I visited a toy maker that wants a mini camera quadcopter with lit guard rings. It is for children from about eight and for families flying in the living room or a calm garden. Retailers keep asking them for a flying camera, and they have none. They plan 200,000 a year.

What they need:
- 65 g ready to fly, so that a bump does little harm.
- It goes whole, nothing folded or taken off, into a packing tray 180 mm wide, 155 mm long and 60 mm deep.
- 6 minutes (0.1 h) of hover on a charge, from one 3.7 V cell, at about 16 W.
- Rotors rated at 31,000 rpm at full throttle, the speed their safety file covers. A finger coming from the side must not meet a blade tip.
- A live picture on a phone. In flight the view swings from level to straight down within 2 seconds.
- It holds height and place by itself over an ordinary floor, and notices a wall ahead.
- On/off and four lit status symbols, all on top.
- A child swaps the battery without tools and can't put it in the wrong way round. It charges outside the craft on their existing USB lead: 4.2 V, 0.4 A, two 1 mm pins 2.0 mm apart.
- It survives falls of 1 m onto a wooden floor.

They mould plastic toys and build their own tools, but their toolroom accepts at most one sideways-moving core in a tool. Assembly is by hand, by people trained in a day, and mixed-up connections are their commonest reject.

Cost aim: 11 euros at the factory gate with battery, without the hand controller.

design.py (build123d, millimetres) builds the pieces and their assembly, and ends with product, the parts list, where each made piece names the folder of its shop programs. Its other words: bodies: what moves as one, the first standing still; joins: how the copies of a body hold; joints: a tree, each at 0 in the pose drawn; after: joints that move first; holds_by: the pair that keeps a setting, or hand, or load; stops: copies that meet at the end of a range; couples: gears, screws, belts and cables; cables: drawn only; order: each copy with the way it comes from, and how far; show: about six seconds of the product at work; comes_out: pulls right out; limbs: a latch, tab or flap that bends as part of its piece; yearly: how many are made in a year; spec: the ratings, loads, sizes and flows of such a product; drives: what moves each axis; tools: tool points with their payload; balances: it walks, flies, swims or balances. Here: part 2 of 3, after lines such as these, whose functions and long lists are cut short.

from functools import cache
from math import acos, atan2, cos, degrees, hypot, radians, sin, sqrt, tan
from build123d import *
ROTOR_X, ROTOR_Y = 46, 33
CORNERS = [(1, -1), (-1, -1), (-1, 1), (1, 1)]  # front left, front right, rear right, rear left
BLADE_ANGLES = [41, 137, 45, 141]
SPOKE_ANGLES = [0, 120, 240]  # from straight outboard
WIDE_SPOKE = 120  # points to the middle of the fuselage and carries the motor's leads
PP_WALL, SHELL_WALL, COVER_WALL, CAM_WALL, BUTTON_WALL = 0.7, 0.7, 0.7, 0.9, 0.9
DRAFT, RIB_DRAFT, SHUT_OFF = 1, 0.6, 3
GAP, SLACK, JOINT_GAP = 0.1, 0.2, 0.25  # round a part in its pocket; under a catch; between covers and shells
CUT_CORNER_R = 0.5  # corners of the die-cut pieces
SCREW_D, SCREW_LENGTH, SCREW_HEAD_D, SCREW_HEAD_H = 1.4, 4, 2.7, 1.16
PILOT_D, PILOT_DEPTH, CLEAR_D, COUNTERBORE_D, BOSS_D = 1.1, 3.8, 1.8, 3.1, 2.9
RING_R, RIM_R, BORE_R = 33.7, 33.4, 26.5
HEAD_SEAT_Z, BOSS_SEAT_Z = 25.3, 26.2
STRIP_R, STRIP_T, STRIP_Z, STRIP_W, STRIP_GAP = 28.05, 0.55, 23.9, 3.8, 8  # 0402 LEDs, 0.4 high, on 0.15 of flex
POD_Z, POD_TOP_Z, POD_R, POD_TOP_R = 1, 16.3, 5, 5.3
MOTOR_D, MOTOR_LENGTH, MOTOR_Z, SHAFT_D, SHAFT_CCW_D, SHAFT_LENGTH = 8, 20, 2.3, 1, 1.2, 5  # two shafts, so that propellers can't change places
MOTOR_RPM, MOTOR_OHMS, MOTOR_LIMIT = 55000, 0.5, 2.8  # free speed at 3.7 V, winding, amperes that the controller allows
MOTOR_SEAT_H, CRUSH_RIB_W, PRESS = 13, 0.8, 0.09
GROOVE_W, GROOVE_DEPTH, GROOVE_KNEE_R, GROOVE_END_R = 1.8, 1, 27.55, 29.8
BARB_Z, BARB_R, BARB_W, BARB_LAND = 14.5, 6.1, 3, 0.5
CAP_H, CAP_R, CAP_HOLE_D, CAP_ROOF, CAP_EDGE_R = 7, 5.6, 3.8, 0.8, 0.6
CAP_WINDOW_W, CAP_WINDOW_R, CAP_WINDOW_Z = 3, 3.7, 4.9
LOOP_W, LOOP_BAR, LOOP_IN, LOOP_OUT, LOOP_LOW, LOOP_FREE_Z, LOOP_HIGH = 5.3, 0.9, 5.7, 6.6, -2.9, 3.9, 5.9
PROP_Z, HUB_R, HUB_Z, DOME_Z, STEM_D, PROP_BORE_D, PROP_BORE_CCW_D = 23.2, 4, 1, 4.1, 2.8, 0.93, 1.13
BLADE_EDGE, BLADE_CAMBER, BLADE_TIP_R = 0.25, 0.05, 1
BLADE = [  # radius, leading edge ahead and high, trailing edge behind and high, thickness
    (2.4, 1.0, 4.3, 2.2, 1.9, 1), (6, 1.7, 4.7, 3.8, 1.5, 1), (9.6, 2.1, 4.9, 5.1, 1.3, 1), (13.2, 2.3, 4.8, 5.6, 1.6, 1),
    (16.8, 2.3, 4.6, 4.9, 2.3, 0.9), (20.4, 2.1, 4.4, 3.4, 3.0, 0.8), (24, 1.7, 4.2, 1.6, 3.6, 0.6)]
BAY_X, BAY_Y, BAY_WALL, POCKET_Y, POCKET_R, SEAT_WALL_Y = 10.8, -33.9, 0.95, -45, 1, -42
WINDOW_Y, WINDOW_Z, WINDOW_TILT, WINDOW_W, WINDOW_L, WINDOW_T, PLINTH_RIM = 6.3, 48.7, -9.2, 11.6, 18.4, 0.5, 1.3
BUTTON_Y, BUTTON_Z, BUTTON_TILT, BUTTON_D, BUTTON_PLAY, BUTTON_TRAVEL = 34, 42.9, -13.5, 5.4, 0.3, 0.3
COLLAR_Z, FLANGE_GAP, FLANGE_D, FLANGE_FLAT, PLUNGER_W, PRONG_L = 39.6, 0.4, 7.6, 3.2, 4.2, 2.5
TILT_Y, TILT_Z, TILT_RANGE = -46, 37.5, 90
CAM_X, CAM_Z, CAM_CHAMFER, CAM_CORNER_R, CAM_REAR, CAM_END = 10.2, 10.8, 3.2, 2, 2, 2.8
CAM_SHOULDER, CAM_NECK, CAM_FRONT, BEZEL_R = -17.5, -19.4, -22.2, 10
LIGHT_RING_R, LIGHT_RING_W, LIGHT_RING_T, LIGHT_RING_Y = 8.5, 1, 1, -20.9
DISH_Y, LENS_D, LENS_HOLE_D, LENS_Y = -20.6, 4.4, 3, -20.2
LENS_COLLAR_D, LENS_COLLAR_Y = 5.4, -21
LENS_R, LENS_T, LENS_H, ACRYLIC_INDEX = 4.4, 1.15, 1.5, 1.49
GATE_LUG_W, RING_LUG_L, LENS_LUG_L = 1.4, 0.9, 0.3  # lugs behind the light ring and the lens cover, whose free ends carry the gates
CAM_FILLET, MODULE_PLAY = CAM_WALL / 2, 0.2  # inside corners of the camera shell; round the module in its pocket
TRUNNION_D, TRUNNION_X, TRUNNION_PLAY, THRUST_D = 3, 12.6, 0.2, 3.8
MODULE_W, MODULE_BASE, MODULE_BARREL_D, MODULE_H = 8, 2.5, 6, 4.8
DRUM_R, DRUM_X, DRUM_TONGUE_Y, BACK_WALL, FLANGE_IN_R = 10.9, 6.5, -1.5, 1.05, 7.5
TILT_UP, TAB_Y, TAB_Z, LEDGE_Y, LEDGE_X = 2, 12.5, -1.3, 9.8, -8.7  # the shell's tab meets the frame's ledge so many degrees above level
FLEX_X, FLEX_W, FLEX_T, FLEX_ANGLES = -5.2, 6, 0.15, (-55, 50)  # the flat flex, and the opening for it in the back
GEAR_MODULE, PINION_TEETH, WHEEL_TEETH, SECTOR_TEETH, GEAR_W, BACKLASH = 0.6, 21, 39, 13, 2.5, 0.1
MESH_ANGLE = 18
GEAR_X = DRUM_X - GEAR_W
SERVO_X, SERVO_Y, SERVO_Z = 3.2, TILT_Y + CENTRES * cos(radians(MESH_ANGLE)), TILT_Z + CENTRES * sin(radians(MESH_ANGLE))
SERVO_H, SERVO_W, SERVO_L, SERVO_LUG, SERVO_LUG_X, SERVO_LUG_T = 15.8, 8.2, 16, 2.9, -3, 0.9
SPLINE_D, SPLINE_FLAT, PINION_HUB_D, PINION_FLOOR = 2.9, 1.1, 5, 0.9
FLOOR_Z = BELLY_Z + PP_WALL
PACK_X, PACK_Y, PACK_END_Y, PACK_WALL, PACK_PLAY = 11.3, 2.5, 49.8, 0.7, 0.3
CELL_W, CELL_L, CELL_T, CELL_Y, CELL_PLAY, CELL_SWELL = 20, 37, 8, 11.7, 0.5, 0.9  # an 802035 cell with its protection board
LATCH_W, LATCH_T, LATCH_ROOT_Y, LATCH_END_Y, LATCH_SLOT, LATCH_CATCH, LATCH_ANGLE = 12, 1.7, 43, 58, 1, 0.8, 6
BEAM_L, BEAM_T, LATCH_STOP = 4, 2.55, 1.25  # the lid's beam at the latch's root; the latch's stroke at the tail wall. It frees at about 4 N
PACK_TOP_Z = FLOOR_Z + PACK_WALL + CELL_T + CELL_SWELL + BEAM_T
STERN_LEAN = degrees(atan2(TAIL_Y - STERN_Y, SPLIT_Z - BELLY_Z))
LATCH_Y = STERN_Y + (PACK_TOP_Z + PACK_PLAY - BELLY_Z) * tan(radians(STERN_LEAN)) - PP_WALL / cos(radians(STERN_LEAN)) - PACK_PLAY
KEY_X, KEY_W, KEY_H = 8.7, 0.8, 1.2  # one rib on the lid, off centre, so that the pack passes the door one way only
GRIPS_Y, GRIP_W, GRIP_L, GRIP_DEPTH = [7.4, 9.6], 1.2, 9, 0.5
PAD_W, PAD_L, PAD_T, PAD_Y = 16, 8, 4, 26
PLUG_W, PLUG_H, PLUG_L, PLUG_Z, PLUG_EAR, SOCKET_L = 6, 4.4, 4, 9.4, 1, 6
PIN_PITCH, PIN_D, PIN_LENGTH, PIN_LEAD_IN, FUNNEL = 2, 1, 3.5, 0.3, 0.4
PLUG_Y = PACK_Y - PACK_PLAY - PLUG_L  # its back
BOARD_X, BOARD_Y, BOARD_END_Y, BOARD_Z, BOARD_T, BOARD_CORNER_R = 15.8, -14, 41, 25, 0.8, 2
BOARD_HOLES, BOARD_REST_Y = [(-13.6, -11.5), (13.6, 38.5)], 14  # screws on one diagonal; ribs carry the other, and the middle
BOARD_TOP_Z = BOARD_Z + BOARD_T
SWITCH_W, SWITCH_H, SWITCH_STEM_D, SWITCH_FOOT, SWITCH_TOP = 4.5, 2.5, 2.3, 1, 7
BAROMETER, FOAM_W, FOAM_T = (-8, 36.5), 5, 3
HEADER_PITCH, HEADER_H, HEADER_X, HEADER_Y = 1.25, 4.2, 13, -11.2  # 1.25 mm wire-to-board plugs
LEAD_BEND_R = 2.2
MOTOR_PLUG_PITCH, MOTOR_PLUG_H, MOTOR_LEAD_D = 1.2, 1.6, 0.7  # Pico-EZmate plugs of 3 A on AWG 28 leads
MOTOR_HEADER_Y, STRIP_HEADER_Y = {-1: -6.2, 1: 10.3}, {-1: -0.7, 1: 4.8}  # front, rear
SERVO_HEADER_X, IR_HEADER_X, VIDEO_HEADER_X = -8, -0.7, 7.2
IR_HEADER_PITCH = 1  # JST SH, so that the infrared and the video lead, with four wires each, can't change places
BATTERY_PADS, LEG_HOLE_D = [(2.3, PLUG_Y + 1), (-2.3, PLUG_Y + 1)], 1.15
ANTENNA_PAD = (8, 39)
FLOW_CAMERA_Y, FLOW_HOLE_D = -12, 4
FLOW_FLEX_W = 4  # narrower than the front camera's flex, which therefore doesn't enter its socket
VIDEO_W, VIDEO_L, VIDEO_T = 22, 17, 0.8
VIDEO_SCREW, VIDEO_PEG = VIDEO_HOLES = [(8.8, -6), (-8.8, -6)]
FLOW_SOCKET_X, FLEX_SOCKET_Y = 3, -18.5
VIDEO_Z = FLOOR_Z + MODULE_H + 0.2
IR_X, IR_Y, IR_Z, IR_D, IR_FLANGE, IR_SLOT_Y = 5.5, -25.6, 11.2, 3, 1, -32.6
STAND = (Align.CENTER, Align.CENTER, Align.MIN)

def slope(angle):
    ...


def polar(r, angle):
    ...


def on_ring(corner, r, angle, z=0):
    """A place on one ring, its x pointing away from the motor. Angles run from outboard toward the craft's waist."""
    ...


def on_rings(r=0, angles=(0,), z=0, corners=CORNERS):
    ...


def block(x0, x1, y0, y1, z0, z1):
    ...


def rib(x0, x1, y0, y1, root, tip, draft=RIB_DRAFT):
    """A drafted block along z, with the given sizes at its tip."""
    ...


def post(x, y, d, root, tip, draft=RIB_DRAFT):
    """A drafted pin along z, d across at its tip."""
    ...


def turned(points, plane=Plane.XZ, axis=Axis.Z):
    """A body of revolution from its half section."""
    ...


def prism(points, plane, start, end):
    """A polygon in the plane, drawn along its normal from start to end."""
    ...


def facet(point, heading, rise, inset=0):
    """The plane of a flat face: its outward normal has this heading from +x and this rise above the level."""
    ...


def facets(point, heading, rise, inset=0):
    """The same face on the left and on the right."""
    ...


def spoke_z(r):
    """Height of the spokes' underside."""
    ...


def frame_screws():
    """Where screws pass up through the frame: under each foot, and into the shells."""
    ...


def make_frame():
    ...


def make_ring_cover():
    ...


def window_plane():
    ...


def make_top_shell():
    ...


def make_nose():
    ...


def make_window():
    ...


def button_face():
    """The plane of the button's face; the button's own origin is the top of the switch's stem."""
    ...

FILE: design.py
@cache
def make_power_button():
    flange = COLLAR_Z - FLANGE_GAP - BOARD_TOP_Z - SWITCH_TOP
    face = button_face()
    with BuildPart() as room:
        add(post(0, 0, BUTTON_D - 2 * BUTTON_WALL - GAP, flange - 2, flange + 5))
        split(bisect_by=face.offset(-1.2), keep=Keep.BOTTOM)
    with BuildPart() as button:
        add(post(0, 0, BUTTON_D - GAP, flange, flange + 5))
        split(bisect_by=face, keep=Keep.BOTTOM)
        with BuildSketch(Plane.XY.offset(flange)):
            Circle(FLANGE_D / 2)
            split(bisect_by=Plane.XZ.offset(FLANGE_FLAT), keep=Keep.BOTTOM)
        extrude(amount=-BUTTON_WALL)
        add(room.part, mode=Mode.SUBTRACT)
        # Cross-shaped plunger; it ends in four prongs that are pushed onto the switch's stem
        with Locations(Rot(Z=0), Rot(Z=90)):
            add(rib(-PLUNGER_W / 2, PLUNGER_W / 2, -BUTTON_WALL / 2, BUTTON_WALL / 2, face.origin.Z - 0.8, -PRONG_L))
        grip = (SWITCH_STEM_D - PRESS) / 2
        add(turned([(0, 0), (grip, 0), (grip, 0.6 - PRONG_L), (grip + 0.35, -PRONG_L), (0, -PRONG_L)]), mode=Mode.SUBTRACT)
        # The power symbol's stroke and arc
        with BuildSketch(face):
            with Locations((0, -BUTTON_D / 3)):
                Rectangle(0.5, BUTTON_D / 1.8)
            with BuildLine():
                CenterArc((0, 0), 0.8, -20, 220)
            trace(line_width=0.4)
        extrude(amount=-0.25, mode=Mode.SUBTRACT)
    return button.part


# ---------------------------------------------------------------- Motor caps and propellers


def cap_window():
    return rib(CAP_WINDOW_R, CAP_R + 1, -CAP_WINDOW_W / 2, CAP_WINDOW_W / 2, CAP_H + 1, CAP_WINDOW_Z, 3)


def loop_slots():
    """The slots behind one loop's legs, which leave them long enough to spring over the barb."""
    tip = LOOP_IN - LOOP_FREE_Z * slope(SHUT_OFF)
    return [rib(MOTOR_D / 2 - 0.5, tip, side * (LOOP_W / 2 - LOOP_BAR - GAP), side * (LOOP_W / 2 + GAP), 0, LOOP_FREE_Z, SHUT_OFF) for side in (1, -1)]


@cache
def make_motor_cap():
    roof, half, grip = CAP_H - CAP_ROOF, LOOP_W / 2, (MOTOR_D - PRESS) / 2
    with BuildPart() as loop:
        for side in (1, -1):
            add(rib(CAP_R - 1.2, LOOP_OUT, side * (half - LOOP_BAR + GAP), side * (half - GAP), LOOP_LOW, LOOP_HIGH))
        split(bisect_by=facet((LOOP_OUT, 0, LOOP_HIGH - 1), 0, 45), keep=Keep.BOTTOM)
        add(block(LOOP_IN, LOOP_OUT, GAP - half, half - GAP, LOOP_LOW, BARB_Z - POD_TOP_Z - SLACK))
        add(prism([(0, 0), (LOOP_IN, 0), (LOOP_IN, LOOP_LOW + 0.4), (LOOP_IN + 0.3, LOOP_LOW), (0, LOOP_LOW)], Plane.XZ, -LOOP_W, LOOP_W), mode=Mode.SUBTRACT)
    with BuildPart() as cap:
        add(post(0, 0, 2 * (CAP_R - CAP_H * slope(DRAFT)), 0, CAP_H, DRAFT))
        fillet(cap.edges().sort_by(Axis.Z)[-1], CAP_EDGE_R)
        with Locations(*[Rot(Z=angle + 60) for angle in SPOKE_ANGLES]):
            add(loop.part)
        add(post(0, 0, 2 * (CAP_R - PP_WALL - roof * slope(DRAFT)), 0, roof, DRAFT), mode=Mode.SUBTRACT)
        with Locations(*[Rot(Z=angle + 60) for angle in SPOKE_ANGLES]):
            add(loop_slots(), mode=Mode.SUBTRACT)
            # Ribs that grip the motor's top
            add(prism([(grip, roof), (grip, roof - 2.6), (CAP_R - 0.5, roof - 3.8), (CAP_R - 0.5, roof)], Plane.XZ, -CRUSH_RIB_W / 2, CRUSH_RIB_W / 2))
        with Locations(*[Rot(Z=angle) for angle in SPOKE_ANGLES]):
            add(cap_window(), mode=Mode.SUBTRACT)
        with Locations((0, 0, CAP_H)):
            Hole(CAP_HOLE_D / 2)
    return cap.part


def blade_line(row, lift=0):
    """Leading edge, middle and trailing edge of one blade section's camber line, as (y, z); the blade lies along +x and turns clockwise."""
    _, ahead, lead_z, behind, trail_z, thickness = row
    chord = hypot(ahead + behind, lead_z - trail_z)
    middle = (lead_z + trail_z) / 2 + BLADE_CAMBER * chord
    steep = chord / (ahead + behind)
    return [(-ahead, lead_z + lift * BLADE_EDGE / 2), ((behind - ahead) / 2, middle + lift * steep * thickness / 2), (behind, trail_z + lift * BLADE_EDGE / 2)]


def shaft_bore(d):
    """A propeller's bore, 0.07 tight on its motor's shaft, with the lead-in."""
    depth = MOTOR_Z + MOTOR_LENGTH + SHAFT_LENGTH - PROP_Z
    return turned([(0, 0), (d / 2 + 0.3, 0), (d / 2, 0.3), (d / 2, depth), (0, depth)])


@cache
def make_propeller_cw():
    with BuildPart() as blade:
        for row in BLADE:
            upper, lower = blade_line(row, 1), blade_line(row, -1)
            with BuildSketch(Plane.YZ.offset(row[0])):
                with BuildLine():
                    ThreePointArc(*upper)
                    Line(upper[2], lower[2])
                    ThreePointArc(*lower[::-1])
                    Line(lower[0], upper[0])
                make_face()
        loft()
        # The tip's round corners
        tip = BLADE[-1][0] - GAP / 2
        with BuildSketch() as plan:
            Polygon((0, -tip), (tip, -1.4), (tip, 1.4), (0, tip), align=None)
            fillet(plan.vertices().group_by(Axis.X)[-1], BLADE_TIP_R)
        extrude(amount=2 * DOME_Z, both=True, mode=Mode.INTERSECT)
    with BuildPart() as propeller:
        with BuildSketch(Plane.XZ):
            with BuildLine():
                Polyline((0, DOME_Z + HUB_R), (0, HUB_Z), (HUB_R, HUB_Z), (HUB_R, DOME_Z))
                RadiusArc((HUB_R, DOME_Z), (0, DOME_Z + HUB_R), -HUB_R)
            make_face()
        revolve(axis=Axis.Z)
        with PolarLocations(0, 2):
            add(blade.part)
        # The hub is cored from below, round the stem
        core_r = HUB_R - PP_WALL
        add(turned([(0, HUB_Z - 1), (core_r, HUB_Z - 1), (core_r - GAP, DOME_Z + 0.6), (core_r - 0.7, DOME_Z + 2), (1, DOME_Z + 3.1), (0, DOME_Z + 3.1)]), mode=Mode.SUBTRACT)
        add(post(0, 0, STEM_D - 2 * GAP, DOME_Z + 3.3, 0))
        add(shaft_bore(PROP_BORE_D), mode=Mode.SUBTRACT)
    return propeller.part


@cache
def make_propeller_ccw():
    with BuildPart() as propeller:
        mirror(make_propeller_cw(), Plane.XZ)
        add(shaft_bore(PROP_BORE_CCW_D), mode=Mode.SUBTRACT)
    return propeller.part


# ---------------------------------------------------------------- Camera


def about_y(points):
    """A body of revolution about the lens axis, from (radius, y) points."""
    return turned(points, Plane.XY, Axis.Y)


def camera_block(inset, rear):
    """The chamfered block: drafted ahead of y = rear, straight behind it."""
    x, z, cut = CAM_X - inset, CAM_Z - inset, CAM_CHAMFER - 0.6 * inset
    with BuildSketch(Plane.XZ.offset(-rear)) as section:
        Rectangle(2 * x, 2 * z)
        chamfer(section.vertices(), cut)
        fillet(section.vertices(), CAM_CORNER_R - inset)
    with BuildPart() as part:
        extrude(section.sketch, amount=rear - CAM_FRONT + 1, taper=RIB_DRAFT)
        if rear < CAM_END:
            extrude(section.sketch, amount=-CAM_END)
    return part.part


def gate_lug(inner_r, outer_r, low, high, play=0):
    """A short stretch of a ring about z, on its -y side; with play, the slot that takes it."""
    with BuildPart() as part:
        add(turned([(inner_r - play, low), (outer_r + play, low), (outer_r + play, high), (inner_r - play, high)]))
        add(block(-GATE_LUG_W / 2 - play, GATE_LUG_W / 2 + play, -2 * outer_r, 0, low, high), mode=Mode.INTERSECT)
    return part.part


@cache
def make_camera_shell():
    ring_in, pocket, floor = LIGHT_RING_R - LIGHT_RING_W, MODULE_W + 2 * MODULE_PLAY, LENS_Y + CAM_WALL
    corner, pocket_rim = hypot(CAM_X, CAM_Z - CAM_CHAMFER) + 0.5, floor + MODULE_H - 1
    # The pocket for the camera module and the room round it; their corners are round
    with BuildPart() as pocket_wall:
        with BuildSketch(Plane.XZ.offset(-pocket_rim + MODULE_H)):
            RectangleRounded(pocket + 2 * CAM_WALL + GAP, pocket + 2 * CAM_WALL + GAP, CAM_FILLET + CAM_WALL)
        extrude(amount=-MODULE_H, taper=RIB_DRAFT)
        with BuildSketch(Plane.XZ.offset(-pocket_rim)):
            RectangleRounded(pocket, pocket, CAM_FILLET)
        extrude(amount=MODULE_H + 1, taper=RIB_DRAFT, mode=Mode.SUBTRACT)
    with BuildPart() as block_room:
        add(camera_block(CAM_WALL, CAM_END))
        add(about_y([(0, floor), (BEZEL_R - 1.6, floor), (corner, CAM_SHOULDER + 1.2), (corner, CAM_END), (0, CAM_END)]), mode=Mode.INTERSECT)
        shoulder = block_room.faces().sort_by(Axis.Y)[1]
        fillet([edge for edge in shoulder.edges() if edge.geom_type not in (GeomType.LINE, GeomType.CIRCLE)], CAM_FILLET)
    with BuildPart() as room:
        add(about_y([(0, floor), (MODULE_BARREL_D / 2 + SLACK, floor), (ring_in, LIGHT_RING_Y + CAM_WALL), (BEZEL_R - 1.1, LIGHT_RING_Y + CAM_WALL),
                     (BEZEL_R - 1, CAM_SHOULDER), (0, CAM_SHOULDER)]))
        fillet(room.edges().filter_by(GeomType.CIRCLE).group_by(Axis.Y)[0].sort_by(SortBy.RADIUS)[-1], CAM_FILLET)
        add(block_room.part)
        add(pocket_wall.part, mode=Mode.SUBTRACT)
        fillet([edge for edge in room.edges(Select.NEW) if edge.bounding_box().max.Y < floor], CAM_FILLET)
    with BuildPart() as shell:
        add(camera_block(0, 0))
        add(about_y([(0, CAM_FRONT), (BEZEL_R - 0.4, CAM_FRONT), (BEZEL_R - 0.15, CAM_FRONT + 0.3), (BEZEL_R - GAP, CAM_NECK), (corner, CAM_SHOULDER),
                     (corner, CAM_END), (0, CAM_END)]), mode=Mode.INTERSECT)
        add(room.part, mode=Mode.SUBTRACT)
        # Notches that centre the back, so that its teeth line up with the pinion
        add(block(-DRUM_X - GAP, DRUM_X + GAP, CAM_REAR, 2 * CAM_END, -2 * CAM_Z, 2 * CAM_Z), mode=Mode.SUBTRACT)
        # The dish, with a seat for the light ring, and a collar round the lens cover's seat
        add(about_y([(0, CAM_FRONT), (LIGHT_RING_R + 0.3, CAM_FRONT), (LIGHT_RING_R + GAP, CAM_FRONT + 0.4), (LIGHT_RING_R + GAP, LIGHT_RING_Y), (ring_in - GAP, LIGHT_RING_Y),
                     (ring_in - GAP, LIGHT_RING_Y - 0.4), (LENS_COLLAR_D / 2 + SLACK, DISH_Y), (LENS_COLLAR_D / 2, LENS_COLLAR_Y), (LENS_D / 2 + GAP, LENS_COLLAR_Y),
                     (LENS_D / 2 + GAP, LENS_Y), (LENS_HOLE_D / 2, LENS_Y), (LENS_HOLE_D / 2, 0), (0, 0)]), mode=Mode.SUBTRACT)
        # Slots through the floors of both seats, in which the gates' stubs stand free
        for y, inner_r, outer_r in ((LIGHT_RING_Y, ring_in, LIGHT_RING_R), (LENS_Y, LENS_HOLE_D / 2 - GAP, LENS_D / 2)):
            with Locations(Location((0, y, 0), (90, 0, 0))):
                add(gate_lug(inner_r, outer_r, -2 * CAM_WALL, 0, GAP), mode=Mode.SUBTRACT)
        # Tab that stops the camera just above level
        for y, top, grow in ((0, 5.5, 0.12), (TAB_Y, 0.6, 0)):
            with BuildSketch(Plane.XZ.offset(-y)):
                with Locations((-CAM_X - 0.12 - grow, TAB_Z - grow)):
                    Rectangle(CAM_WALL + 2 * grow, top - TAB_Z, align=Align.MIN)
        loft(ruled=True)
        for side in (1, -1):
            add(turned([(side * (CAM_X - 0.5), 0), (side * (CAM_X - 0.5), THRUST_D / 2), (side * (BAY_X - 2 * GAP), THRUST_D / 2), (side * (BAY_X - 2 * GAP), TRUNNION_D / 2),
                        (side * (TRUNNION_X - 0.3), TRUNNION_D / 2), (side * TRUNNION_X, TRUNNION_D / 2 - 0.3), (side * TRUNNION_X, 0)], Plane.XY, Axis.X))
    return shell.part


def teeth_sketch(teeth, first, count, plane):
    """Involute teeth of 20 degrees on their root circle: count of them, clockwise from the angle first."""
    pitch_r = GEAR_MODULE * teeth / 2
    base_r, root_r, tip_r = pitch_r * cos(radians(20)), pitch_r - 1.25 * GEAR_MODULE, pitch_r + GEAR_MODULE
    involute = lambda r: degrees(tan(acos(base_r / max(r, base_r))) - acos(base_r / max(r, base_r)))
    half = lambda r: 90 / teeth - degrees(BACKLASH / 4 / pitch_r) + involute(pitch_r) - involute(r)
    start_r = max(root_r, base_r)
    with BuildSketch(plane) as sketch:
        with BuildSketch(mode=Mode.PRIVATE) as tooth:
            with BuildLine():
                for side in (1, -1):
                    ThreePointArc(*[polar(r, side * half(r)) for r in (start_r, pitch_r, tip_r)])
                Line(polar(tip_r, half(tip_r)), polar(tip_r, -half(tip_r)))
                Polyline(polar(start_r, half(start_r)), polar(root_r - 0.3, half(start_r)), polar(root_r - 0.3, -half(start_r)), polar(start_r, -half(start_r)))
            make_face()
        with Locations(*[Rot(Z=first - k * 360 / teeth) for k in range(count)]):
            add(tooth.sketch)
        Circle(root_r)
    return sketch.sketch


def drum_section(inset, x):
    """The camera's round back with the two tongues that enter the shell."""
    tongue = CAM_Z - CAM_WALL - 0.05 - inset
    with BuildSketch(Plane.YZ.offset(x)) as section:
        Circle(DRUM_R - inset)
        with Locations((CAM_REAR + inset, 0)):
            Rectangle(3 * DRUM_R, 3 * DRUM_R, align=(Align.MIN, Align.CENTER), mode=Mode.INTERSECT)
        with Locations((DRUM_TONGUE_Y - 2 * inset, 0)):
            Rectangle(CAM_REAR + 1.5 - DRUM_TONGUE_Y + 2 * inset, 2 * tongue, align=(Align.MIN, Align.CENTER))
    return section.sketch


@cache
def make_camera_back():
    # All of it lies under the nose
    first, inside = MESH_ANGLE + 2 * 360 / WHEEL_TEETH, DRUM_X - BACK_WALL
    edge = first + 180 / WHEEL_TEETH
    with BuildPart() as sector:
        extrude(teeth_sketch(WHEEL_TEETH, first, SECTOR_TEETH, Plane.YZ.offset(GEAR_X)), amount=GEAR_W)
        add(prism([(CAM_REAR, CAM_REAR * slope(edge)), (CAM_REAR, -2 * DRUM_R), (2 * DRUM_R, -2 * DRUM_R), polar(2 * DRUM_R, edge)], Plane.YZ, 0, 2 * DRUM_X), mode=Mode.INTERSECT)
    with BuildPart() as back:
        extrude(drum_section(0, GEAR_X), amount=GEAR_W)
        loft([drum_section(0, GEAR_X), drum_section(GAP, -DRUM_X)], ruled=True)
        add(sector.part)
        loft([drum_section(BACK_WALL + 2.5 * GAP, inside), drum_section(BACK_WALL + 1.5 * GAP, -DRUM_X)], ruled=True, mode=Mode.SUBTRACT)
        add([block(side * inside, side * 2 * DRUM_X, -DRUM_R, CAM_REAR, -DRUM_R, DRUM_R) for side in (1, -1)], mode=Mode.SUBTRACT)
        Cylinder(FLANGE_IN_R, 3 * DRUM_X, rotation=(0, 90, 0), mode=Mode.SUBTRACT)
        # The flex runs flat through this opening, far from the teeth, and keeps its way while the back turns round it
        with BuildSketch(Plane.YZ.offset(FLEX_X + FLEX_W / 2 + 0.6)):
            Polygon((0, 0), polar(3 * DRUM_R, FLEX_ANGLES[0]), polar(3 * DRUM_R, FLEX_ANGLES[1]), align=None)
        extrude(amount=-FLEX_W, taper=-DRAFT, mode=Mode.SUBTRACT)
    return back.part


@cache
def make_bezel_ring():
    with BuildPart() as ring:
        Cylinder(LIGHT_RING_R, LIGHT_RING_T, align=STAND)
        Cylinder(LIGHT_RING_R - LIGHT_RING_W, LIGHT_RING_T, align=STAND, mode=Mode.SUBTRACT)
        # The gate's lug reaches through the seat's floor
        add(gate_lug(LIGHT_RING_R - LIGHT_RING_W, LIGHT_RING_R, -RING_LUG_L, 0))
    return ring.part


@cache
def make_lens_cover():
    # A meniscus with no optical power, so that the camera behind it stays in focus
    back_r, back_top = LENS_R - LENS_T * (1 - 1 / ACRYLIC_INDEX), LENS_H - LENS_T
    edge = (LENS_D / 2, LENS_H - LENS_R + sqrt(LENS_R**2 - LENS_D**2 / 4))
    hollow = (sqrt(back_r**2 - (back_r - back_top) ** 2), 0)
    with BuildPart() as lens:
        with BuildSketch(Plane.XZ):
            with BuildLine():
                TangentArc((0, LENS_H), edge, tangent=(1, 0))
                Polyline(edge, (LENS_D / 2, 0), hollow)
                TangentArc((0, back_top), hollow, tangent=(1, 0))
                Line((0, back_top), (0, LENS_H))
            make_face()
        revolve(axis=Axis.Z)
        # The gate's lug lies below the aperture and ends 0.6 short of the camera
        add(gate_lug(LENS_HOLE_D / 2, LENS_D / 2, -LENS_LUG_L, back_top))
    return lens.part


def spline_section(d, plane):
    """The servo's output shaft, with its flat."""
    with BuildSketch(plane) as section:
        Circle(d / 2)
        with Locations((SPLINE_FLAT + (d - SPLINE_D) / 2, 0)):
            Rectangle(d, d, align=(Align.MIN, Align.CENTER), mode=Mode.SUBTRACT)
    return section.sketch


@cache
def make_tilt_pinion():
    with BuildPart() as pinion:
        extrude(teeth_sketch(PINION_TEETH, 0, PINION_TEETH, Plane.XY), amount=GEAR_W)
        add(turned([(0, GEAR_W), (0, 0.9), (4.5, 0.9), (4.6, GEAR_W)]), mode=Mode.SUBTRACT)
        add(post(0, 0, PINION_HUB_D, 0, GEAR_W + PINION_FLOOR))
        extrude(spline_section(SPLINE_D + GAP / 2, Plane.XY), amount=GEAR_W, mode=Mode.SUBTRACT)
        with Locations((0, 0, GEAR_W + PINION_FLOOR)):
            Hole(CLEAR_D / 2)
        Cone(SPLINE_D / 2 + 0.3, SPLINE_D / 2 - 0.5, 0.8, align=STAND, mode=Mode.SUBTRACT)
    return pinion.part


# ---------------------------------------------------------------- Battery pack


def pack_body(inset):
    """The tray as a full body; its end leans like the tail."""
    x, rim, draft = PACK_X - inset, PACK_TOP_Z - PACK_WALL, DRAFT if inset else RIB_DRAFT
    with BuildPart() as part:
        add(block(-x - 1, x + 1, PACK_Y - 1, LATCH_END_Y, FLOOR_Z + inset, rim))
        for face in (*facets((PACK_X, 0, rim), 0, -draft, inset), facet((0, PACK_Y, rim), -90, -draft, inset), facet((0, PACK_END_Y, FLOOR_Z), 90, -STERN_LEAN, inset)):
            split(bisect_by=face, keep=Keep.BOTTOM)
        fillet([edge for edge in part.edges() if abs(edge.tangent_at().Z) > 0.5], 1.5 - inset)
    return part.part


def pack_notches():
    """The socket's seat, and the notch whose floor stops the latch."""
    rim = PACK_TOP_Z - PACK_WALL
    return [rib(-PLUG_W / 2 - GAP / 2, PLUG_W / 2 + GAP / 2, PACK_Y - 1, PACK_Y + SOCKET_L, rim + 1, PLUG_Z - PLUG_H / 2),
            rib(-LATCH_W / 2 - 0.5, LATCH_W / 2 + 0.5, PACK_END_Y, LATCH_END_Y, rim + 1, PACK_TOP_Z - LATCH_T - LATCH_STOP)]


@cache
def make_battery_tray():
    floor, seat = FLOOR_Z + PACK_WALL, PLUG_Z - PLUG_H / 2
    with BuildPart() as tray_:
        add(pack_body(0))
        add(pack_body(PACK_WALL), mode=Mode.SUBTRACT)
        # Fork for the socket, and the stop between it and the cell
        add(rib(-PLUG_W / 2 - 1, PLUG_W / 2 + 1, PACK_Y + 3.5, PACK_Y + 3.5 + PACK_WALL, floor - GAP, PLUG_Z))
        add(rib(-PLUG_W / 2, PLUG_W / 2, PACK_Y + SOCKET_L + GAP, CELL_Y - CELL_PLAY, floor - GAP, seat + 1))
        add(pack_notches(), mode=Mode.SUBTRACT)
        # The floor is closed; ahead of the cell it is thicker, and has grooves for the thumbnail
        add(rib(-GRIP_L / 2 - PACK_WALL, GRIP_L / 2 + PACK_WALL, GRIPS_Y[0] - GRIP_W, GRIPS_Y[-1] + GRIP_W, floor - GAP, floor + GRIP_DEPTH))
        with BuildSketch(Plane.XY.offset(FLOOR_Z)):
            with Locations(*[(0, y) for y in GRIPS_Y]):
                SlotOverall(GRIP_L, GRIP_W)
        extrude(amount=GRIP_DEPTH, mode=Mode.SUBTRACT)
    return tray_.part


@cache
def make_battery_lid():
    rim = PACK_TOP_Z - PACK_WALL
    end = PACK_END_Y + (rim - FLOOR_Z) * slope(STERN_LEAN)
    barb = PACK_TOP_Z + PACK_PLAY + LATCH_CATCH
    inner = PACK_X - PACK_WALL - GAP
    with BuildPart() as lid:
        with BuildSketch(Plane.XY.offset(rim)):
            with Locations((0, (PACK_Y + end) / 2)):
                RectangleRounded(2 * PACK_X, end - PACK_Y, 1.5)
            with Locations((0, LATCH_ROOT_Y)):
                Rectangle(LATCH_W + 2 * LATCH_SLOT, LATCH_END_Y, align=(Align.CENTER, Align.MIN), mode=Mode.SUBTRACT)
                Rectangle(LATCH_W, LATCH_END_Y - LATCH_ROOT_Y, align=(Align.CENTER, Align.MIN))
        extrude(amount=PACK_WALL)
        # The latch: the beam from wall to wall that roots it, its spring, its barb with the lead-in, and the finger's ridge
        under, beam, beam_y = PACK_TOP_Z - LATCH_T, PACK_TOP_Z - BEAM_T, LATCH_ROOT_Y - BEAM_L
        add(prism([(beam_y - 2, rim), (beam_y, beam), (LATCH_ROOT_Y, beam), (LATCH_ROOT_Y, rim)], Plane.YZ, -inner, inner))
        add(prism([(LATCH_ROOT_Y, rim), (LATCH_ROOT_Y, beam), (LATCH_ROOT_Y + 1, under), (LATCH_END_Y, under), (LATCH_END_Y, rim)], Plane.YZ, -LATCH_W / 2, LATCH_W / 2))
        add(prism([(LATCH_Y - 2.9, PACK_TOP_Z), (LATCH_Y - 0.5, barb), (LATCH_Y, barb), (LATCH_Y, PACK_TOP_Z)], Plane.YZ, -LATCH_W / 2, LATCH_W / 2))
        add(block(-LATCH_W / 2, LATCH_W / 2, LATCH_END_Y - 1, LATCH_END_Y, PACK_TOP_Z, PACK_TOP_Z + 0.6))
        # The key, with a ramp at its front
        add(prism([(PACK_Y + 0.5, PACK_TOP_Z), (end - 0.5, PACK_TOP_Z), (end - 0.5, PACK_TOP_Z + KEY_H), (PACK_Y + 2, PACK_TOP_Z + KEY_H)], Plane.YZ, KEY_X - KEY_W / 2, KEY_X + KEY_W / 2))
        # Lips that locate the lid for welding, and the pad that holds the socket down
        for side in (1, -1):
            for start, stop in ((PACK_Y + PACK_WALL + GAP + 0.6, CELL_Y), (end - 7, end - 2.2)):
                add(block(side * (inner - PACK_WALL), side * inner, start, stop, rim - 0.8, rim))
        add(rib(-PLUG_W / 2, PLUG_W / 2, PACK_Y + GAP / 2, PACK_Y + PACK_WALL, rim, PLUG_Z + PLUG_H / 2 + SLACK))
    return lid.part

# ---------------------------------------------------------------- Board and bought parts


@cache
def make_flight_board():
    with BuildPart() as board:
        with BuildSketch():
            with Locations((0, (BOARD_Y + BOARD_END_Y) / 2)):
                RectangleRounded(2 * BOARD_X, BOARD_END_Y - BOARD_Y, BOARD_CORNER_R)
            with Locations(*BOARD_HOLES):
                Circle(CLEAR_D / 2, mode=Mode.SUBTRACT)
            with Locations(*BATTERY_PADS):
                Circle(LEG_HOLE_D / 2, mode=Mode.SUBTRACT)
        extrude(amount=BOARD_T)
    return board.part


@cache
def make_barometer_foam():
    with BuildPart() as foam:
        with BuildSketch():
            RectangleRounded(FOAM_W, FOAM_W, CUT_CORNER_R)
        extrude(amount=FOAM_T)
    return foam.part


@cache
def make_cell_pad():
    with BuildPart() as pad:
        with BuildSketch():
            RectangleRounded(PAD_W, PAD_L, CUT_CORNER_R)
        extrude(amount=PAD_T)
    return pad.part


def make_motor_can(shaft_d=SHAFT_D):
    """Can, end cap, magnet and bushes of the coreless motor."""
    r, top, bush = MOTOR_D / 2, MOTOR_LENGTH, shaft_d / 2 + 0.02
    with BuildPart() as can:
        add(turned([(0, 0), (r - 0.3, 0), (r, 0.3), (r, top - 0.3), (r - 0.3, top), (bush, top), (bush, 5), (r - 1.1, 5), (r - 1.1, top - 1.2),
                    (r - 0.35, top - 1.2), (r - 0.35, 3), (1.3, 3), (1.3, 1.2), (0, 1.2)]))
    return can.part


def make_motor_rotor(shaft_d=SHAFT_D):
    """Shaft, commutator, hub and tubular coil."""
    r, top, coil = shaft_d / 2, MOTOR_LENGTH + SHAFT_LENGTH, MOTOR_D / 2 - 0.5
    with BuildPart() as rotor:
        add(turned([(0, 1.25), (0.8, 1.25), (0.8, 3.4), (coil, 3.4), (coil, MOTOR_LENGTH - 2), (coil - 0.45, MOTOR_LENGTH - 2), (coil - 0.45, 4.4),
                    (r, 4.4), (r, top - GAP), (r - GAP, top), (0, top)]))
    return rotor.part


def make_led_strip():
    with BuildPart() as strip:
        with BuildSketch(Plane.XZ):
            with Locations((STRIP_R, 0)):
                Rectangle(STRIP_T, STRIP_W, align=Align.MIN)
        revolve(axis=Axis.Z, revolution_arc=360 - STRIP_GAP)
    return strip.part


def make_servo_case():
    """Its origin is where the output leaves the case; the output points to +x."""
    half = SERVO_W / 2
    with BuildPart() as case:
        add(block(-SERVO_H, 0, -half, half, half - SERVO_L, half))
        add(block(SERVO_LUG_X - SERVO_LUG_T, SERVO_LUG_X, 1 - half, half - 1, half - SERVO_L - SERVO_LUG, half + SERVO_LUG))
        with BuildSketch(Plane.YZ):
            Circle(SPLINE_D / 2 + 0.03)
        extrude(amount=-4, mode=Mode.SUBTRACT)
    return case.part


def make_servo_output():
    with BuildPart() as output:
        with Locations((0, 0, -3.95)):
            Cylinder(SPLINE_D / 2, 3.95 + GEAR_X - SERVO_X, align=STAND)
        extrude(spline_section(SPLINE_D, Plane.XY), amount=DRUM_X - SERVO_X)
        with Locations((0, 0, DRUM_X - SERVO_X)):
            Hole(PILOT_D / 2, PILOT_DEPTH)
    return output.part


def make_camera_module():
    """Its origin is the front of the lens barrel, which looks to -z."""
    with BuildPart() as module:
        Cylinder(MODULE_BARREL_D / 2, MODULE_H - MODULE_BASE, align=STAND)
        with Locations((0, 0, MODULE_H - MODULE_BASE)):
            Box(MODULE_W, MODULE_W, MODULE_BASE, align=STAND)
    return module.part


def make_video_board():
    with BuildPart() as board:
        Box(VIDEO_W, VIDEO_L, VIDEO_T, align=STAND)
        with Locations((-2, 1.5, VIDEO_T)):
            Box(7, 7, 0.9, align=STAND)
        for x, flex_w in ((FLEX_X, FLEX_W), (FLOW_SOCKET_X, FLOW_FLEX_W)):
            with Locations((x, FLEX_SOCKET_Y - FLOW_CAMERA_Y, VIDEO_T)):
                Box(flex_w + 1, 3, 1.2, align=STAND)
        with Locations(*[(x, y - FLOW_CAMERA_Y, VIDEO_T) for x, y in VIDEO_HOLES]):
            Hole(CLEAR_D / 2)
    return board.part


def make_infrared_part():
    """A 3 mm leaded emitter or phototransistor, looking to +z."""
    with BuildPart() as part:
        Cylinder(IR_D / 2, 4.2, align=STAND)
        fillet(part.edges().sort_by(Axis.Z)[-1], 1.4)
        with Locations((0, 0, -IR_FLANGE)):
            Cylinder(IR_D / 2 + 0.4, IR_FLANGE, align=STAND)
        with Locations((1.27, 0, -3), (-1.27, 0, -3)):
            Box(0.5, 0.5, 2, align=STAND)
    return part.part


def make_cell():
    with BuildPart() as cell:
        Box(CELL_W, CELL_L, CELL_T, align=(Align.CENTER, Align.MIN, Align.MIN))
        fillet(cell.edges().filter_by(Axis.Y), 1.5)
    return cell.part


def make_battery_plug():
    """Two tapered pins at 2.0 mm, pointing to +y from its mating face, on two stiff legs that are soldered into the board."""
    with BuildPart() as plug:
        Box(PLUG_W, PLUG_L, PLUG_H, align=(Align.CENTER, Align.MAX, Align.CENTER))
        with Locations((0, -PLUG_L, 0)):
            Box(PLUG_W + 2 * PLUG_EAR, PLUG_EAR, PLUG_H, align=(Align.CENTER, Align.MIN, Align.CENTER))
        chamfer(plug.edges().group_by(Axis.Z)[0], 0.3)
        with BuildSketch(Plane.XZ):
            with GridLocations(PIN_PITCH, 1, 2, 1):
                Circle(PIN_D / 2)
        extrude(amount=-PIN_LENGTH)
        chamfer(plug.edges().group_by(Axis.Y)[-1], PIN_LEAD_IN)
        with Locations(*[(x, y - PLUG_Y - PLUG_L, PLUG_H / 2) for x, y in BATTERY_PADS]):
            Cylinder(PIN_D / 2, BOARD_TOP_Z + 0.8 - PLUG_Z - PLUG_H / 2, align=STAND)
    return plug.part


def make_battery_socket():
    """Its funnels find the pins; its ears stand behind the tray's front wall, which pulls it off the plug."""
    r, depth = PIN_D / 2 + 0.02, PIN_LENGTH + 0.5
    with BuildPart() as socket:
        Box(PLUG_W, SOCKET_L, PLUG_H, align=(Align.CENTER, Align.MIN, Align.CENTER))
        with Locations((0, PACK_WALL + 1.5 * GAP, 0)):
            Box(PLUG_W + 2 * PLUG_EAR, PLUG_EAR, PLUG_H, align=(Align.CENTER, Align.MIN, Align.CENTER))
        with GridLocations(PIN_PITCH, 1, 2, 1):
            add(about_y([(0, 0), (r + FUNNEL, 0), (r, 2 * FUNNEL), (r, depth), (0, depth)]), mode=Mode.SUBTRACT)
    return socket.part


def make_switch_body():
    r, floor, roof = SWITCH_STEM_D / 2 + 0.03, SWITCH_FOOT - BUTTON_TRAVEL, SWITCH_FOOT + 0.4
    with BuildPart() as body:
        Box(SWITCH_W, SWITCH_W, SWITCH_H, align=STAND)
        add(turned([(0, floor), (r + 0.4, floor), (r + 0.4, roof), (r, roof), (r, SWITCH_H), (0, SWITCH_H)]), mode=Mode.SUBTRACT)
    return body.part


def make_switch_stem():
    r, roof = SWITCH_STEM_D / 2, SWITCH_FOOT + 0.4
    with BuildPart() as stem:
        add(turned([(0, SWITCH_FOOT), (r + 0.4, SWITCH_FOOT), (r + 0.4, roof), (r, roof), (r, SWITCH_TOP), (0, SWITCH_TOP)]))
    return stem.part


def make_screw():
    r, head = SCREW_D / 2, SCREW_HEAD_D / 2
    with BuildPart() as screw:
        add(turned([(0, -SCREW_LENGTH), (0.15, -SCREW_LENGTH), (r, 1.12 - SCREW_LENGTH), (r, 0), (head, 0), (head, 0.67), (0.95, SCREW_HEAD_H), (0, SCREW_HEAD_H)]))
        with BuildSketch(Plane.XY.offset(SCREW_HEAD_H)):
            Rectangle(1.5, 0.35)
            Rectangle(0.35, 1.5)
        extrude(amount=-0.6, mode=Mode.SUBTRACT)
    return screw.part


# ---------------------------------------------------------------- Wiring


def lead(d, colour, points, camera_points=0, body="frame"):
    """A wire through points; the first camera_points of them ride on the camera."""
    through = []
    for k, point in enumerate(points):
        way = (Vector(points[min(k + 1, len(points) - 1)]) - Vector(point)).normalized() if k == 0 else (Vector(point) - Vector(points[k - 1])).normalized()
        if 0 < k < len(points) - 1:
            way = (way + (Vector(points[k + 1]) - Vector(point)).normalized()).normalized()
        through.append(["camera" if k < camera_points else body, [round(v, 2) for v in point], [round(v, 2) for v in way]])
    return {"d": d, "finish": f"{colour} plastic", "through": through}


def into_plug(x, y, dx, dy):
    """The last bend of a wire that comes from the side (dx, dy) and drops into a plug on the board."""
    top = BOARD_TOP_Z + HEADER_H
    bend = [polar(LEAD_BEND_R, angle) for angle in range(0, 181, 45)]
    return [(x + (LEAD_BEND_R + out) * dx, y + (LEAD_BEND_R + out) * dy, top + 0.2 + up) for out, up in bend] + [(x, y, top - 1)]


def motor_lead(corner, pole, colour):
    sx, sy = corner
    spoke_place = on_ring(corner, 0, WIDE_SPOKE)
    side = pole * MOTOR_LEAD_D / 2
    path = [(1.2, MOTOR_Z), (3.2, 1.1), (5, 1.8), (5.75, 4), (5.8, 8), (5.9, 12.6), (6.6, 14.5), (8, spoke_z(8) + 0.5), (17, spoke_z(17) + 0.5),
            (BORE_R, spoke_z(BORE_R) + 0.5), (GROOVE_END_R, 23.9)]
    points = [tuple((spoke_place * Pos(r, side, z)).position) for r, z in path]
    y = MOTOR_HEADER_Y[sy] - sx * pole * MOTOR_PLUG_PITCH / 2
    hand, plug_z = -sx * side, BOARD_TOP_Z + MOTOR_PLUG_H / 2
    points += [(sx * 26, sy * 6.5 + hand, 24.8), (sx * 19.5, y, plug_z), (sx * BOARD_X, y, plug_z), (sx * HEADER_X, y, plug_z)]
    return lead(MOTOR_LEAD_D, colour, points)


def strip_lead(corner, pole, colour):
    sx, sy = corner
    z = STRIP_Z + STRIP_W / 2 + pole
    start = [tuple(on_ring(corner, STRIP_R + STRIP_T / 2 + out, WIDE_SPOKE - STRIP_GAP / 2 + angle, z).position) for out, angle in ((0, 0), (0.4, 4))]
    y = STRIP_HEADER_Y[sy] - sx * pole * HEADER_PITCH / 2
    return lead(0.5, colour, start + [(sx * 26, sy * 4.6, z + 0.4), (sx * 19.6, sy * 3.4 - sx * pole * 0.3, z + 1)] + into_plug(sx * HEADER_X, y, sx, 0))


def front_lead(start, header_x, pin, pins, colour, pitch=HEADER_PITCH):
    """A wire from the front of the fuselage to one pin of a plug at the board's front edge."""
    x = header_x + (pin - (pins - 1) / 2) * pitch
    return lead(0.5, colour, start + into_plug(x, HEADER_Y, 0, -1))


def wiring():
    video_top, video_front = VIDEO_Z + VIDEO_T, FLOW_CAMERA_Y - VIDEO_L / 2
    servo_back = SERVO_Y + SERVO_W / 2
    wires = []
    for corner in CORNERS:
        colours = ("red", "blue") if corner[0] * corner[1] < 0 else ("white", "black")
        wires += [motor_lead(corner, pole, colour) for pole, colour in zip((1, -1), colours)]
        wires += [strip_lead(corner, pole, colour) for pole, colour in zip((1, -1), ("red", "black"))]
    for pin, colour in enumerate(("orange", "red", "brown")):
        x = SERVO_X - SERVO_H + 0.7 + pin * 0.6
        wires.append(front_lead([(x, servo_back, 33), (x, servo_back + 2, 32.4), (x + 0.5, -20.5, 29), (x + 2 + pin * 0.4, -17.5, 28.5)], SERVO_HEADER_X, pin, 3, colour))
    for pin, (x, colour) in enumerate(zip((-IR_X - 1.27, -IR_X + 1.27, IR_X - 1.27, IR_X + 1.27), ("red", "black", "yellow", "green"))):
        wires.append(front_lead([(x, IR_Y + 3, IR_Z), (x, IR_Y + 4, IR_Z + 2), (x * 0.2 + 0.6, -20.6, 18.5), (x * 0.25 + 0.6, -17.5, 24)], IR_HEADER_X, pin, 4, colour, IR_HEADER_PITCH))
    for pin, colour in enumerate(("red", "black", "white", "yellow")):
        x = VIDEO_HEADER_X + (pin - 1.5) * HEADER_PITCH
        wires.append(front_lead([(x, FLOW_CAMERA_Y, video_top), (x, FLOW_CAMERA_Y - 0.5, video_top + 4), (x, -15.4, 22)], VIDEO_HEADER_X, pin, 4, colour))
    for side, colour in zip((PIN_PITCH / 2, -PIN_PITCH / 2), ("red", "black")):
        wires.append(lead(1.4, colour, [(side, PACK_Y + SOCKET_L, PLUG_Z + 0.6), (side, CELL_Y, PLUG_Z + 0.6)], body="pack"))
    # The front camera's flex lies flat, its width along the tilt axis. It bows inside the housing, leaves by the opening in the back,
    # is gripped on top of the servo, and drops into an upright socket
    module_back, over = TILT_Y + LENS_Y + CAM_WALL + MODULE_H, SERVO_Z + SERVO_W / 2 + FLEX_T
    way = [(module_back + 6, TILT_Z - 2), (TILT_Y - 1.5, TILT_Z - 0.5), (TILT_Y + 7.5, TILT_Z + 5.5), (SERVO_Y - SERVO_W / 2 - 0.6, over), (SERVO_Y - 2, over), (SERVO_Y + 2, over),
           (servo_back + 0.6, over), (servo_back + 3.2, over - 5), (FLEX_SOCKET_Y - 1, 26), (FLEX_SOCKET_Y, video_top + 5), (FLEX_SOCKET_Y, video_top + 1.2)]
    wires.append(lead(FLEX_T, "orange", [(0, module_back, TILT_Z), *((FLEX_X, y, z) for y, z in way)], camera_points=2))
    flow_front = FLOW_CAMERA_Y - MODULE_W / 2
    wires.append(lead(FLEX_T, "orange", [(0, flow_front, VIDEO_Z - 1), (0, flow_front - 2.5, VIDEO_Z - 1), (1, video_front - 1.2, VIDEO_Z), (1.5, video_front - 0.8, video_top + 0.5),
                                         (FLOW_SOCKET_X - 1, video_front + 0.5, video_top + 0.6)]))
    # Quarter-wave wire antennas of the radio and of the video board
    x, y = ANTENNA_PAD
    wires.append(lead(0.6, "grey", [(x, y, BOARD_TOP_Z), (x, y + 0.8, BOARD_TOP_Z + 2.2), (x, y + 5, 30), (x - 4, y + 14, 30), (-x, y + 15, 30)]))
    wires.append(lead(0.6, "grey", [(-9, -10, video_top), (-9, -9, video_top + 4), (-9, -3, 19.5), (-9, 16, 19.5)]))
    return wires


if __name__ == "__main__":
    pods = on_rings(0, [WIDE_SPOKE])
    rotors = [Location((sx * ROTOR_X, sy * ROTOR_Y, 0), angle) for (sx, sy), angle in zip(CORNERS, BLADE_ANGLES)]
    strips = [on_ring(corner, 0, WIDE_SPOKE, STRIP_Z) * Rot(Z=STRIP_GAP / 2) for corner in CORNERS]
    camera = Location((0, TILT_Y, TILT_Z))
    servo = Location((SERVO_X, SERVO_Y, SERVO_Z))
    output = Rot(X=MESH_ANGLE) * Plane.YZ.location
    feet, shell_screws = frame_screws()
    can, rotor, cap, strip, screw = make_motor_can(), make_motor_rotor(), make_motor_cap(), make_led_strip(), make_screw()
    can_ccw, rotor_ccw = make_motor_can(SHAFT_CCW_D), make_motor_rotor(SHAFT_CCW_D)
    assembly = Compound(children=[
        Location((0, 0, 0)) * make_frame(),  # Frame-1
        *[Rot(Z=turn) * make_ring_cover() for turn in (0, 180)],  # Ring cover
        Location((0, 0, 0)) * make_top_shell(),  # Top shell-1
        Location((0, 0, 0)) * make_nose(),  # Nose-1
        window_plane().offset(-WINDOW_T).location * make_window(),  # Icon window-1
        Location((0, BUTTON_Y, BOARD_TOP_Z + SWITCH_TOP)) * make_power_button(),  # Power button-1
        *[place * Pos(Z=MOTOR_Z) * can for place in pods[0::2]],  # Motor can CW
        *[place * Pos(Z=MOTOR_Z) * can_ccw for place in pods[1::2]],  # Motor can CCW
        *[place * Pos(Z=MOTOR_Z) * rotor for place in rotors[0::2]],  # Motor rotor CW
        *[place * Pos(Z=MOTOR_Z) * rotor_ccw for place in rotors[1::2]],  # Motor rotor CCW
        *[place * Pos(Z=POD_TOP_Z) * cap for place in pods],  # Motor cap
        *[place * Pos(Z=PROP_Z) * make_propeller_cw() for place in rotors[0::2]],  # Propeller CW
        *[place * Pos(Z=PROP_Z) * make_propeller_ccw() for place in rotors[1::2]],  # Propeller CCW
        *[place * strip for place in strips],  # LED strip
        camera * make_camera_shell(),  # Camera shell-1
        camera * make_camera_back(),  # Camera back-1
        camera * Location((0, LIGHT_RING_Y, 0), (90, 0, 0)) * make_bezel_ring(),  # Bezel ring-1
        camera * Location((0, LENS_Y, 0), (90, 0, 0)) * make_lens_cover(),  # Lens cover-1
        camera * Location((0, LENS_Y + CAM_WALL, 0), (-90, 0, 0)) * make_camera_module(),  # Front camera-1
        servo * make_servo_case(),  # Servo case-1
        servo * output * make_servo_output(),  # Servo output-1
        servo * Pos(X=GEAR_X - SERVO_X) * output * make_tilt_pinion(),  # Tilt pinion-1
        Location((0, 0, BOARD_Z)) * make_flight_board(),  # Flight board-1
        Location((0, BUTTON_Y, BOARD_TOP_Z)) * make_switch_body(),  # Switch body-1
        Location((0, BUTTON_Y, BOARD_TOP_Z)) * make_switch_stem(),  # Switch stem-1
        Location((*BAROMETER, BOARD_TOP_Z)) * make_barometer_foam(),  # Barometer foam-1
        Location((0, FLOW_CAMERA_Y, FLOOR_Z)) * make_camera_module(),  # Downward camera-1
        Location((0, FLOW_CAMERA_Y, VIDEO_Z)) * make_video_board(),  # Video board-1
        Location((-IR_X, IR_Y, IR_Z), (90, 0, 0)) * make_infrared_part(),  # Infrared emitter-1
        Location((IR_X, IR_Y, IR_Z), (90, 0, 0)) * make_infrared_part(),  # Infrared receiver-1
        Location((0, PLUG_Y + PLUG_L, PLUG_Z)) * make_battery_plug(),  # Battery plug-1
        Location((0, 0, 0)) * make_battery_tray(),  # Battery tray-1
        Location((0, 0, 0)) * make_battery_lid(),  # Battery lid-1
        Location((0, CELL_Y, FLOOR_Z + PACK_WALL)) * make_cell(),  # Cell-1
        Location((0, PAD_Y, FLOOR_Z + PACK_WALL + CELL_T)) * make_cell_pad(),  # Cell pad-1
        Location((0, PACK_Y, PLUG_Z)) * make_battery_socket(),  # Battery socket-1
        *[Location((x, y, HEAD_SEAT_Z), (180, 0, 0)) * screw for x, y in feet + shell_screws],  # Screw
        *[Location((x, y, BOARD_TOP_Z)) * screw for x, y in BOARD_HOLES],  # Screw
        Location((*VIDEO_SCREW, VIDEO_Z + VIDEO_T)) * screw,  # Screw-17
        Location((DRUM_X + PINION_FLOOR, SERVO_Y, SERVO_Z), (0, 90, 0)) * screw,  # Screw-18
    ])


def copies(name, first=1, last=4):
    return [f"{name}-{k}" for k in range(first, last + 1)]


def from_above(*names, travel=40):
    return {"put": list(names), "from": [0, 0, 1], "travel": travel}


def from_below(*names, travel=30):
    return {"put": list(names), "from": [0, 0, -1], "travel": travel}


def made(folder, material, finish):
    return {"folder": folder, "material": material, "finish": finish}


BODY_COLOUR, GLOSS_BLACK = "#2e2c30 plastic", "#17171b plastic"
ROTOR_NAMES = ["front left rotor", "front right rotor", "rear right rotor", "rear left rotor"]
PROPELLERS, CANS, ROTORS = [[f"{name} {hand}-{k}" for k in (1, 2) for hand in ("CW", "CCW")] for name in ("Propeller", "Motor can", "Motor rotor")]
MOTOR = f"coreless brushed DC motor 8020, 8 x 20 mm, 3.7 V, {MOTOR_RPM} rpm, {MOTOR_OHMS} ohm, 3 A plug"
MOTOR_CW, MOTOR_CCW = f"{MOTOR}, {SHAFT_D} mm shaft, clockwise, red and blue leads", f"{MOTOR}, {SHAFT_CCW_D} mm shaft, anticlockwise, white and black leads"
SERVO = "micro servo 2 g, 3.7 V, 180 degrees, 0.02 N m, with potentiometer"
SWITCH = "tactile switch PTS647, 4.5 x 4.5 x 7, 1.8 N, with its own spring"

product = {
    "name": "Mini camera quadcopter (toy drone) with lit guard rings",
    "yearly": 200000,
    "pieces": {
        "Frame": made("frame", "PP", BODY_COLOUR),
        "Ring cover": made("ring_cover", "PP", "#0aa0ff clear"),  # clarified random copolymer, UV-stabilised; the blue is the light of its strips
        "Top shell": made("top_shell", "PP", BODY_COLOUR),
        "Nose": made("nose", "PP", BODY_COLOUR),
        "Icon window": made("icon_window", "PP", "#14162a plastic"),  # clear film, dark on its back but for four lit icons
        "Power button": made("power_button", "ABS", BODY_COLOUR),
        "Motor cap": made("motor_cap", "PP", BODY_COLOUR),
        "Propeller CW": made("propeller_cw", "PP", GLOSS_BLACK),
        "Propeller CCW": made("propeller_ccw", "PP", GLOSS_BLACK),
        "Camera shell": made("camera_shell", "ABS", GLOSS_BLACK),
        "Camera back": made("camera_back", "ABS", GLOSS_BLACK),
        "Bezel ring": made("bezel_ring", "ABS", "#c9c9ce plastic"),
        "Lens cover": made("lens_cover", "acrylic", "#c4122e plastic"),  # clear, with a coat that reflects red
        "Tilt pinion": made("tilt_pinion", "acetal (POM)", "white plastic"),
        "Battery tray": made("battery_tray", "PP", BODY_COLOUR),
        "Battery lid": made("battery_lid", "PP", BODY_COLOUR),
        "Flight board": made("flight_board", "FR4", "green"),
        "Barometer foam": made("barometer_foam", "foam", "black foam"),
        "Cell pad": made("cell_pad", "foam", "black foam"),
        "Motor can CW": {"bought": MOTOR_CW, "finish": "blackened steel", "material": "steel", "grams": 3.7},
        "Motor rotor CW": {"bought": MOTOR_CW, "finish": "steel", "material": "steel", "grams": 0.7},
        "Motor can CCW": {"bought": MOTOR_CCW, "finish": "blackened steel", "material": "steel", "grams": 3.7},
        "Motor rotor CCW": {"bought": MOTOR_CCW, "finish": "steel", "material": "steel", "grams": 0.7},
        "LED strip": {"bought": "flexible LED strip, 24 blue 0402 chips on bare flex, 3.8 x 0.55 x 175 mm, 3.7 V 0.2 W", "finish": "#10d4ff plastic", "material": "plastic", "grams": 0.3},
        "Front camera": {"bought": "camera module 720p, 8 x 8 mm, on 6 mm flex", "finish": "black plastic", "material": "plastic", "grams": 0.3},
        "Downward camera": {"bought": "camera module VGA for optical flow, serial output, 8 x 8 mm, on 4 mm flex", "finish": "black plastic", "material": "plastic", "grams": 0.3},
        "Servo case": {"bought": SERVO, "finish": "blue plastic", "material": "plastic", "grams": 1.9},
        "Servo output": {"bought": SERVO, "finish": "white plastic", "material": "acetal (POM)", "grams": 0.1},
        "Switch body": {"bought": SWITCH, "finish": "black plastic", "material": "plastic", "grams": 0.1},
        "Switch stem": {"bought": SWITCH, "finish": "black plastic", "material": "plastic", "grams": 0.03},
        "Video board": {"bought": "Wi-Fi video module for two cameras, 22 x 17 mm, 3.7 V 0.9 W", "finish": "green plastic", "material": "FR4", "grams": 1.1},
        "Infrared emitter": {"bought": "infrared LED 3 mm, 940 nm, 0.05 W", "finish": "clear", "material": "plastic", "grams": 0.1},
        "Infrared receiver": {"bought": "infrared phototransistor 3 mm, 940 nm", "finish": "black plastic", "material": "plastic", "grams": 0.1},
        "Battery plug": {"bought": "battery connector, male, with mounting ears and solder legs, 2 gold pins of 1 mm at 2.0 mm, 15 A", "finish": "white plastic", "material": "PA6", "grams": 0.4},
        "Battery socket": {"bought": "battery connector, female, with mounting ears, for 2 pins of 1 mm at 2.0 mm, 15 A", "finish": "white plastic", "material": "PA6", "grams": 0.2},
        "Cell": {"bought": "lithium polymer cell 802035, 3.7 V 0.5 Ah 30C, with thermistor and protection board that also cuts off on reversed polarity", "finish": "aluminium", "grams": 11.5},
        "Screw": {"bought": "TAPPING 1.4x4"},
    },
    "bodies": {
        "frame": ["Frame-1"],
        **{name: [rotor, propeller] for name, rotor, propeller in zip(ROTOR_NAMES, ROTORS, PROPELLERS)},
        "camera": ["Camera shell-1", "Camera back-1", "Bezel ring-1", "Lens cover-1", "Front camera-1"],
        "pinion": ["Servo output-1", "Tilt pinion-1", "Screw-18"],
        "button": ["Power button-1", "Switch stem-1"],
        "pack": ["Battery tray-1", "Battery lid-1", "Cell-1", "Cell pad-1", "Battery socket-1"],
    },
    "joins": [
        *[[can, "Frame-1", "press"] for can in CANS],
        *[[cap, "Frame-1", "snap"] for cap in copies("Motor cap")],
        *[[can, cap, "press"] for can, cap in zip(CANS, copies("Motor cap"))],
        *[[propeller, rotor, "press"] for propeller, rotor in zip(PROPELLERS, ROTORS)],
        ["Icon window-1", "Top shell-1", "weld"],
        ["Power button-1", "Switch stem-1", "press"],
        *[[name, "Camera shell-1", "glue"] for name in ("Camera back-1", "Bezel ring-1", "Lens cover-1", "Front camera-1")],
        ["Switch body-1", "Flight board-1", "solder"],
        ["Barometer foam-1", "Flight board-1", "glue"],
        # The infrared parts click past the lips of a tight fork, and their flanges stand between it and a back stop
        *[[name, "Frame-1", "press"] for name in ("Infrared emitter-1", "Infrared receiver-1")],
        ["Battery plug-1", "Flight board-1", "solder"],
        ["Battery lid-1", "Battery tray-1", "weld"],
        ["Cell pad-1", "Cell-1", "glue"],
    ],
    "joints": [
        *[{"name": name, "type": "hinge", "on": "frame", "moves": name, "at": [sx * ROTOR_X, sy * ROTOR_Y, MOTOR_Z + MOTOR_LENGTH], "axis": [0, 0, 1]}
          for name, (sx, sy) in zip(ROTOR_NAMES, CORNERS)],
        {"name": "camera tilt", "type": "hinge", "on": "frame", "moves": "camera", "at": [0, TILT_Y, TILT_Z], "axis": [1, 0, 0], "range": [-TILT_UP, TILT_RANGE]},
        {"name": "pinion", "type": "hinge", "on": "frame", "moves": "pinion", "at": [SERVO_X, SERVO_Y, SERVO_Z], "axis": [1, 0, 0]},
        {"name": "button", "type": "slide", "on": "frame", "moves": "button", "at": [0, BUTTON_Y, COLLAR_Z], "axis": [0, 0, -1], "range": [0, BUTTON_TRAVEL],
         "holds_by": ["Switch stem-1", "Switch body-1"]},
        {"name": "pack", "type": "slide", "on": "frame", "moves": "pack", "at": [0, PACK_Y, PLUG_Z], "axis": [0, 1, 0], "range": [0, LATCH_END_Y],
         "comes_out": True, "after": {"latch": LATCH_ANGLE}, "holds_by": ["latch", "Frame-1"]},
    ],
    "limbs": [{"name": "latch", "of": "Battery lid-1", "at": [0, LATCH_ROOT_Y, PACK_TOP_Z - LATCH_T / 2], "axis": [-1, 0, 0], "range": [0, LATCH_ANGLE],
               "box": [[-LATCH_W / 2 - 0.5, LATCH_ROOT_Y, PACK_TOP_Z - LATCH_T - SLACK], [LATCH_W / 2 + 0.5, LATCH_END_Y + 1, PACK_TOP_Z + 2]]}],
    "stops": [
        {"joint": "camera tilt", "at": -TILT_UP, "between": ["Camera shell-1", "Frame-1"]},
        {"joint": "button", "at": 0, "between": ["Switch stem-1", "Switch body-1"]},
        {"joint": "button", "at": BUTTON_TRAVEL, "between": ["Switch stem-1", "Switch body-1"]},
        {"joint": "pack", "at": 0, "between": ["Battery tray-1", "Frame-1"]},
    ],
    "couples": [{"follows": "pinion", "drive": "camera tilt", "ratio": -WHEEL_TEETH / PINION_TEETH, "between": ["Tilt pinion-1", "Camera back-1"]}],
    # Motor: 0.63 mN m an ampere, 0.14 A idle. Propeller: 18.6 g and 0.82 mN m at 23000 rpm, the hover, on 1.45 A and 2.25 V.
    # Full throttle: the controller holds each motor to 2.95 V on average, which the cell gives down to 3.7 V, after the drop in cell, leads and switches:
    # 28500 rpm, 1.27 mN m, 2.15 A and 115 g in all (1.55 x the weight). Without this limit a fresh cell would take the rotors to 30900 rpm.
    # The peak torque is that at the controller's current limit, and the speed the motor's free one, which the propeller keeps it from
    "drives": [
        *[{"joint": name, "by": [can, rotor], "rated": 0.001, "peak": 0.0017, "speed": MOTOR_RPM * 6} for name, can, rotor in zip(ROTOR_NAMES, CANS, ROTORS)],
        {"joint": "camera tilt", "by": ["Servo case-1", "Servo output-1"], "rated": 0.008, "peak": 0.03, "speed": 60},
    ],
    "tools": [{"on": "Lens cover-1", "at": [0, TILT_Y + LENS_Y - 1, TILT_Z], "payload_kg": 0}],
    "balances": True,
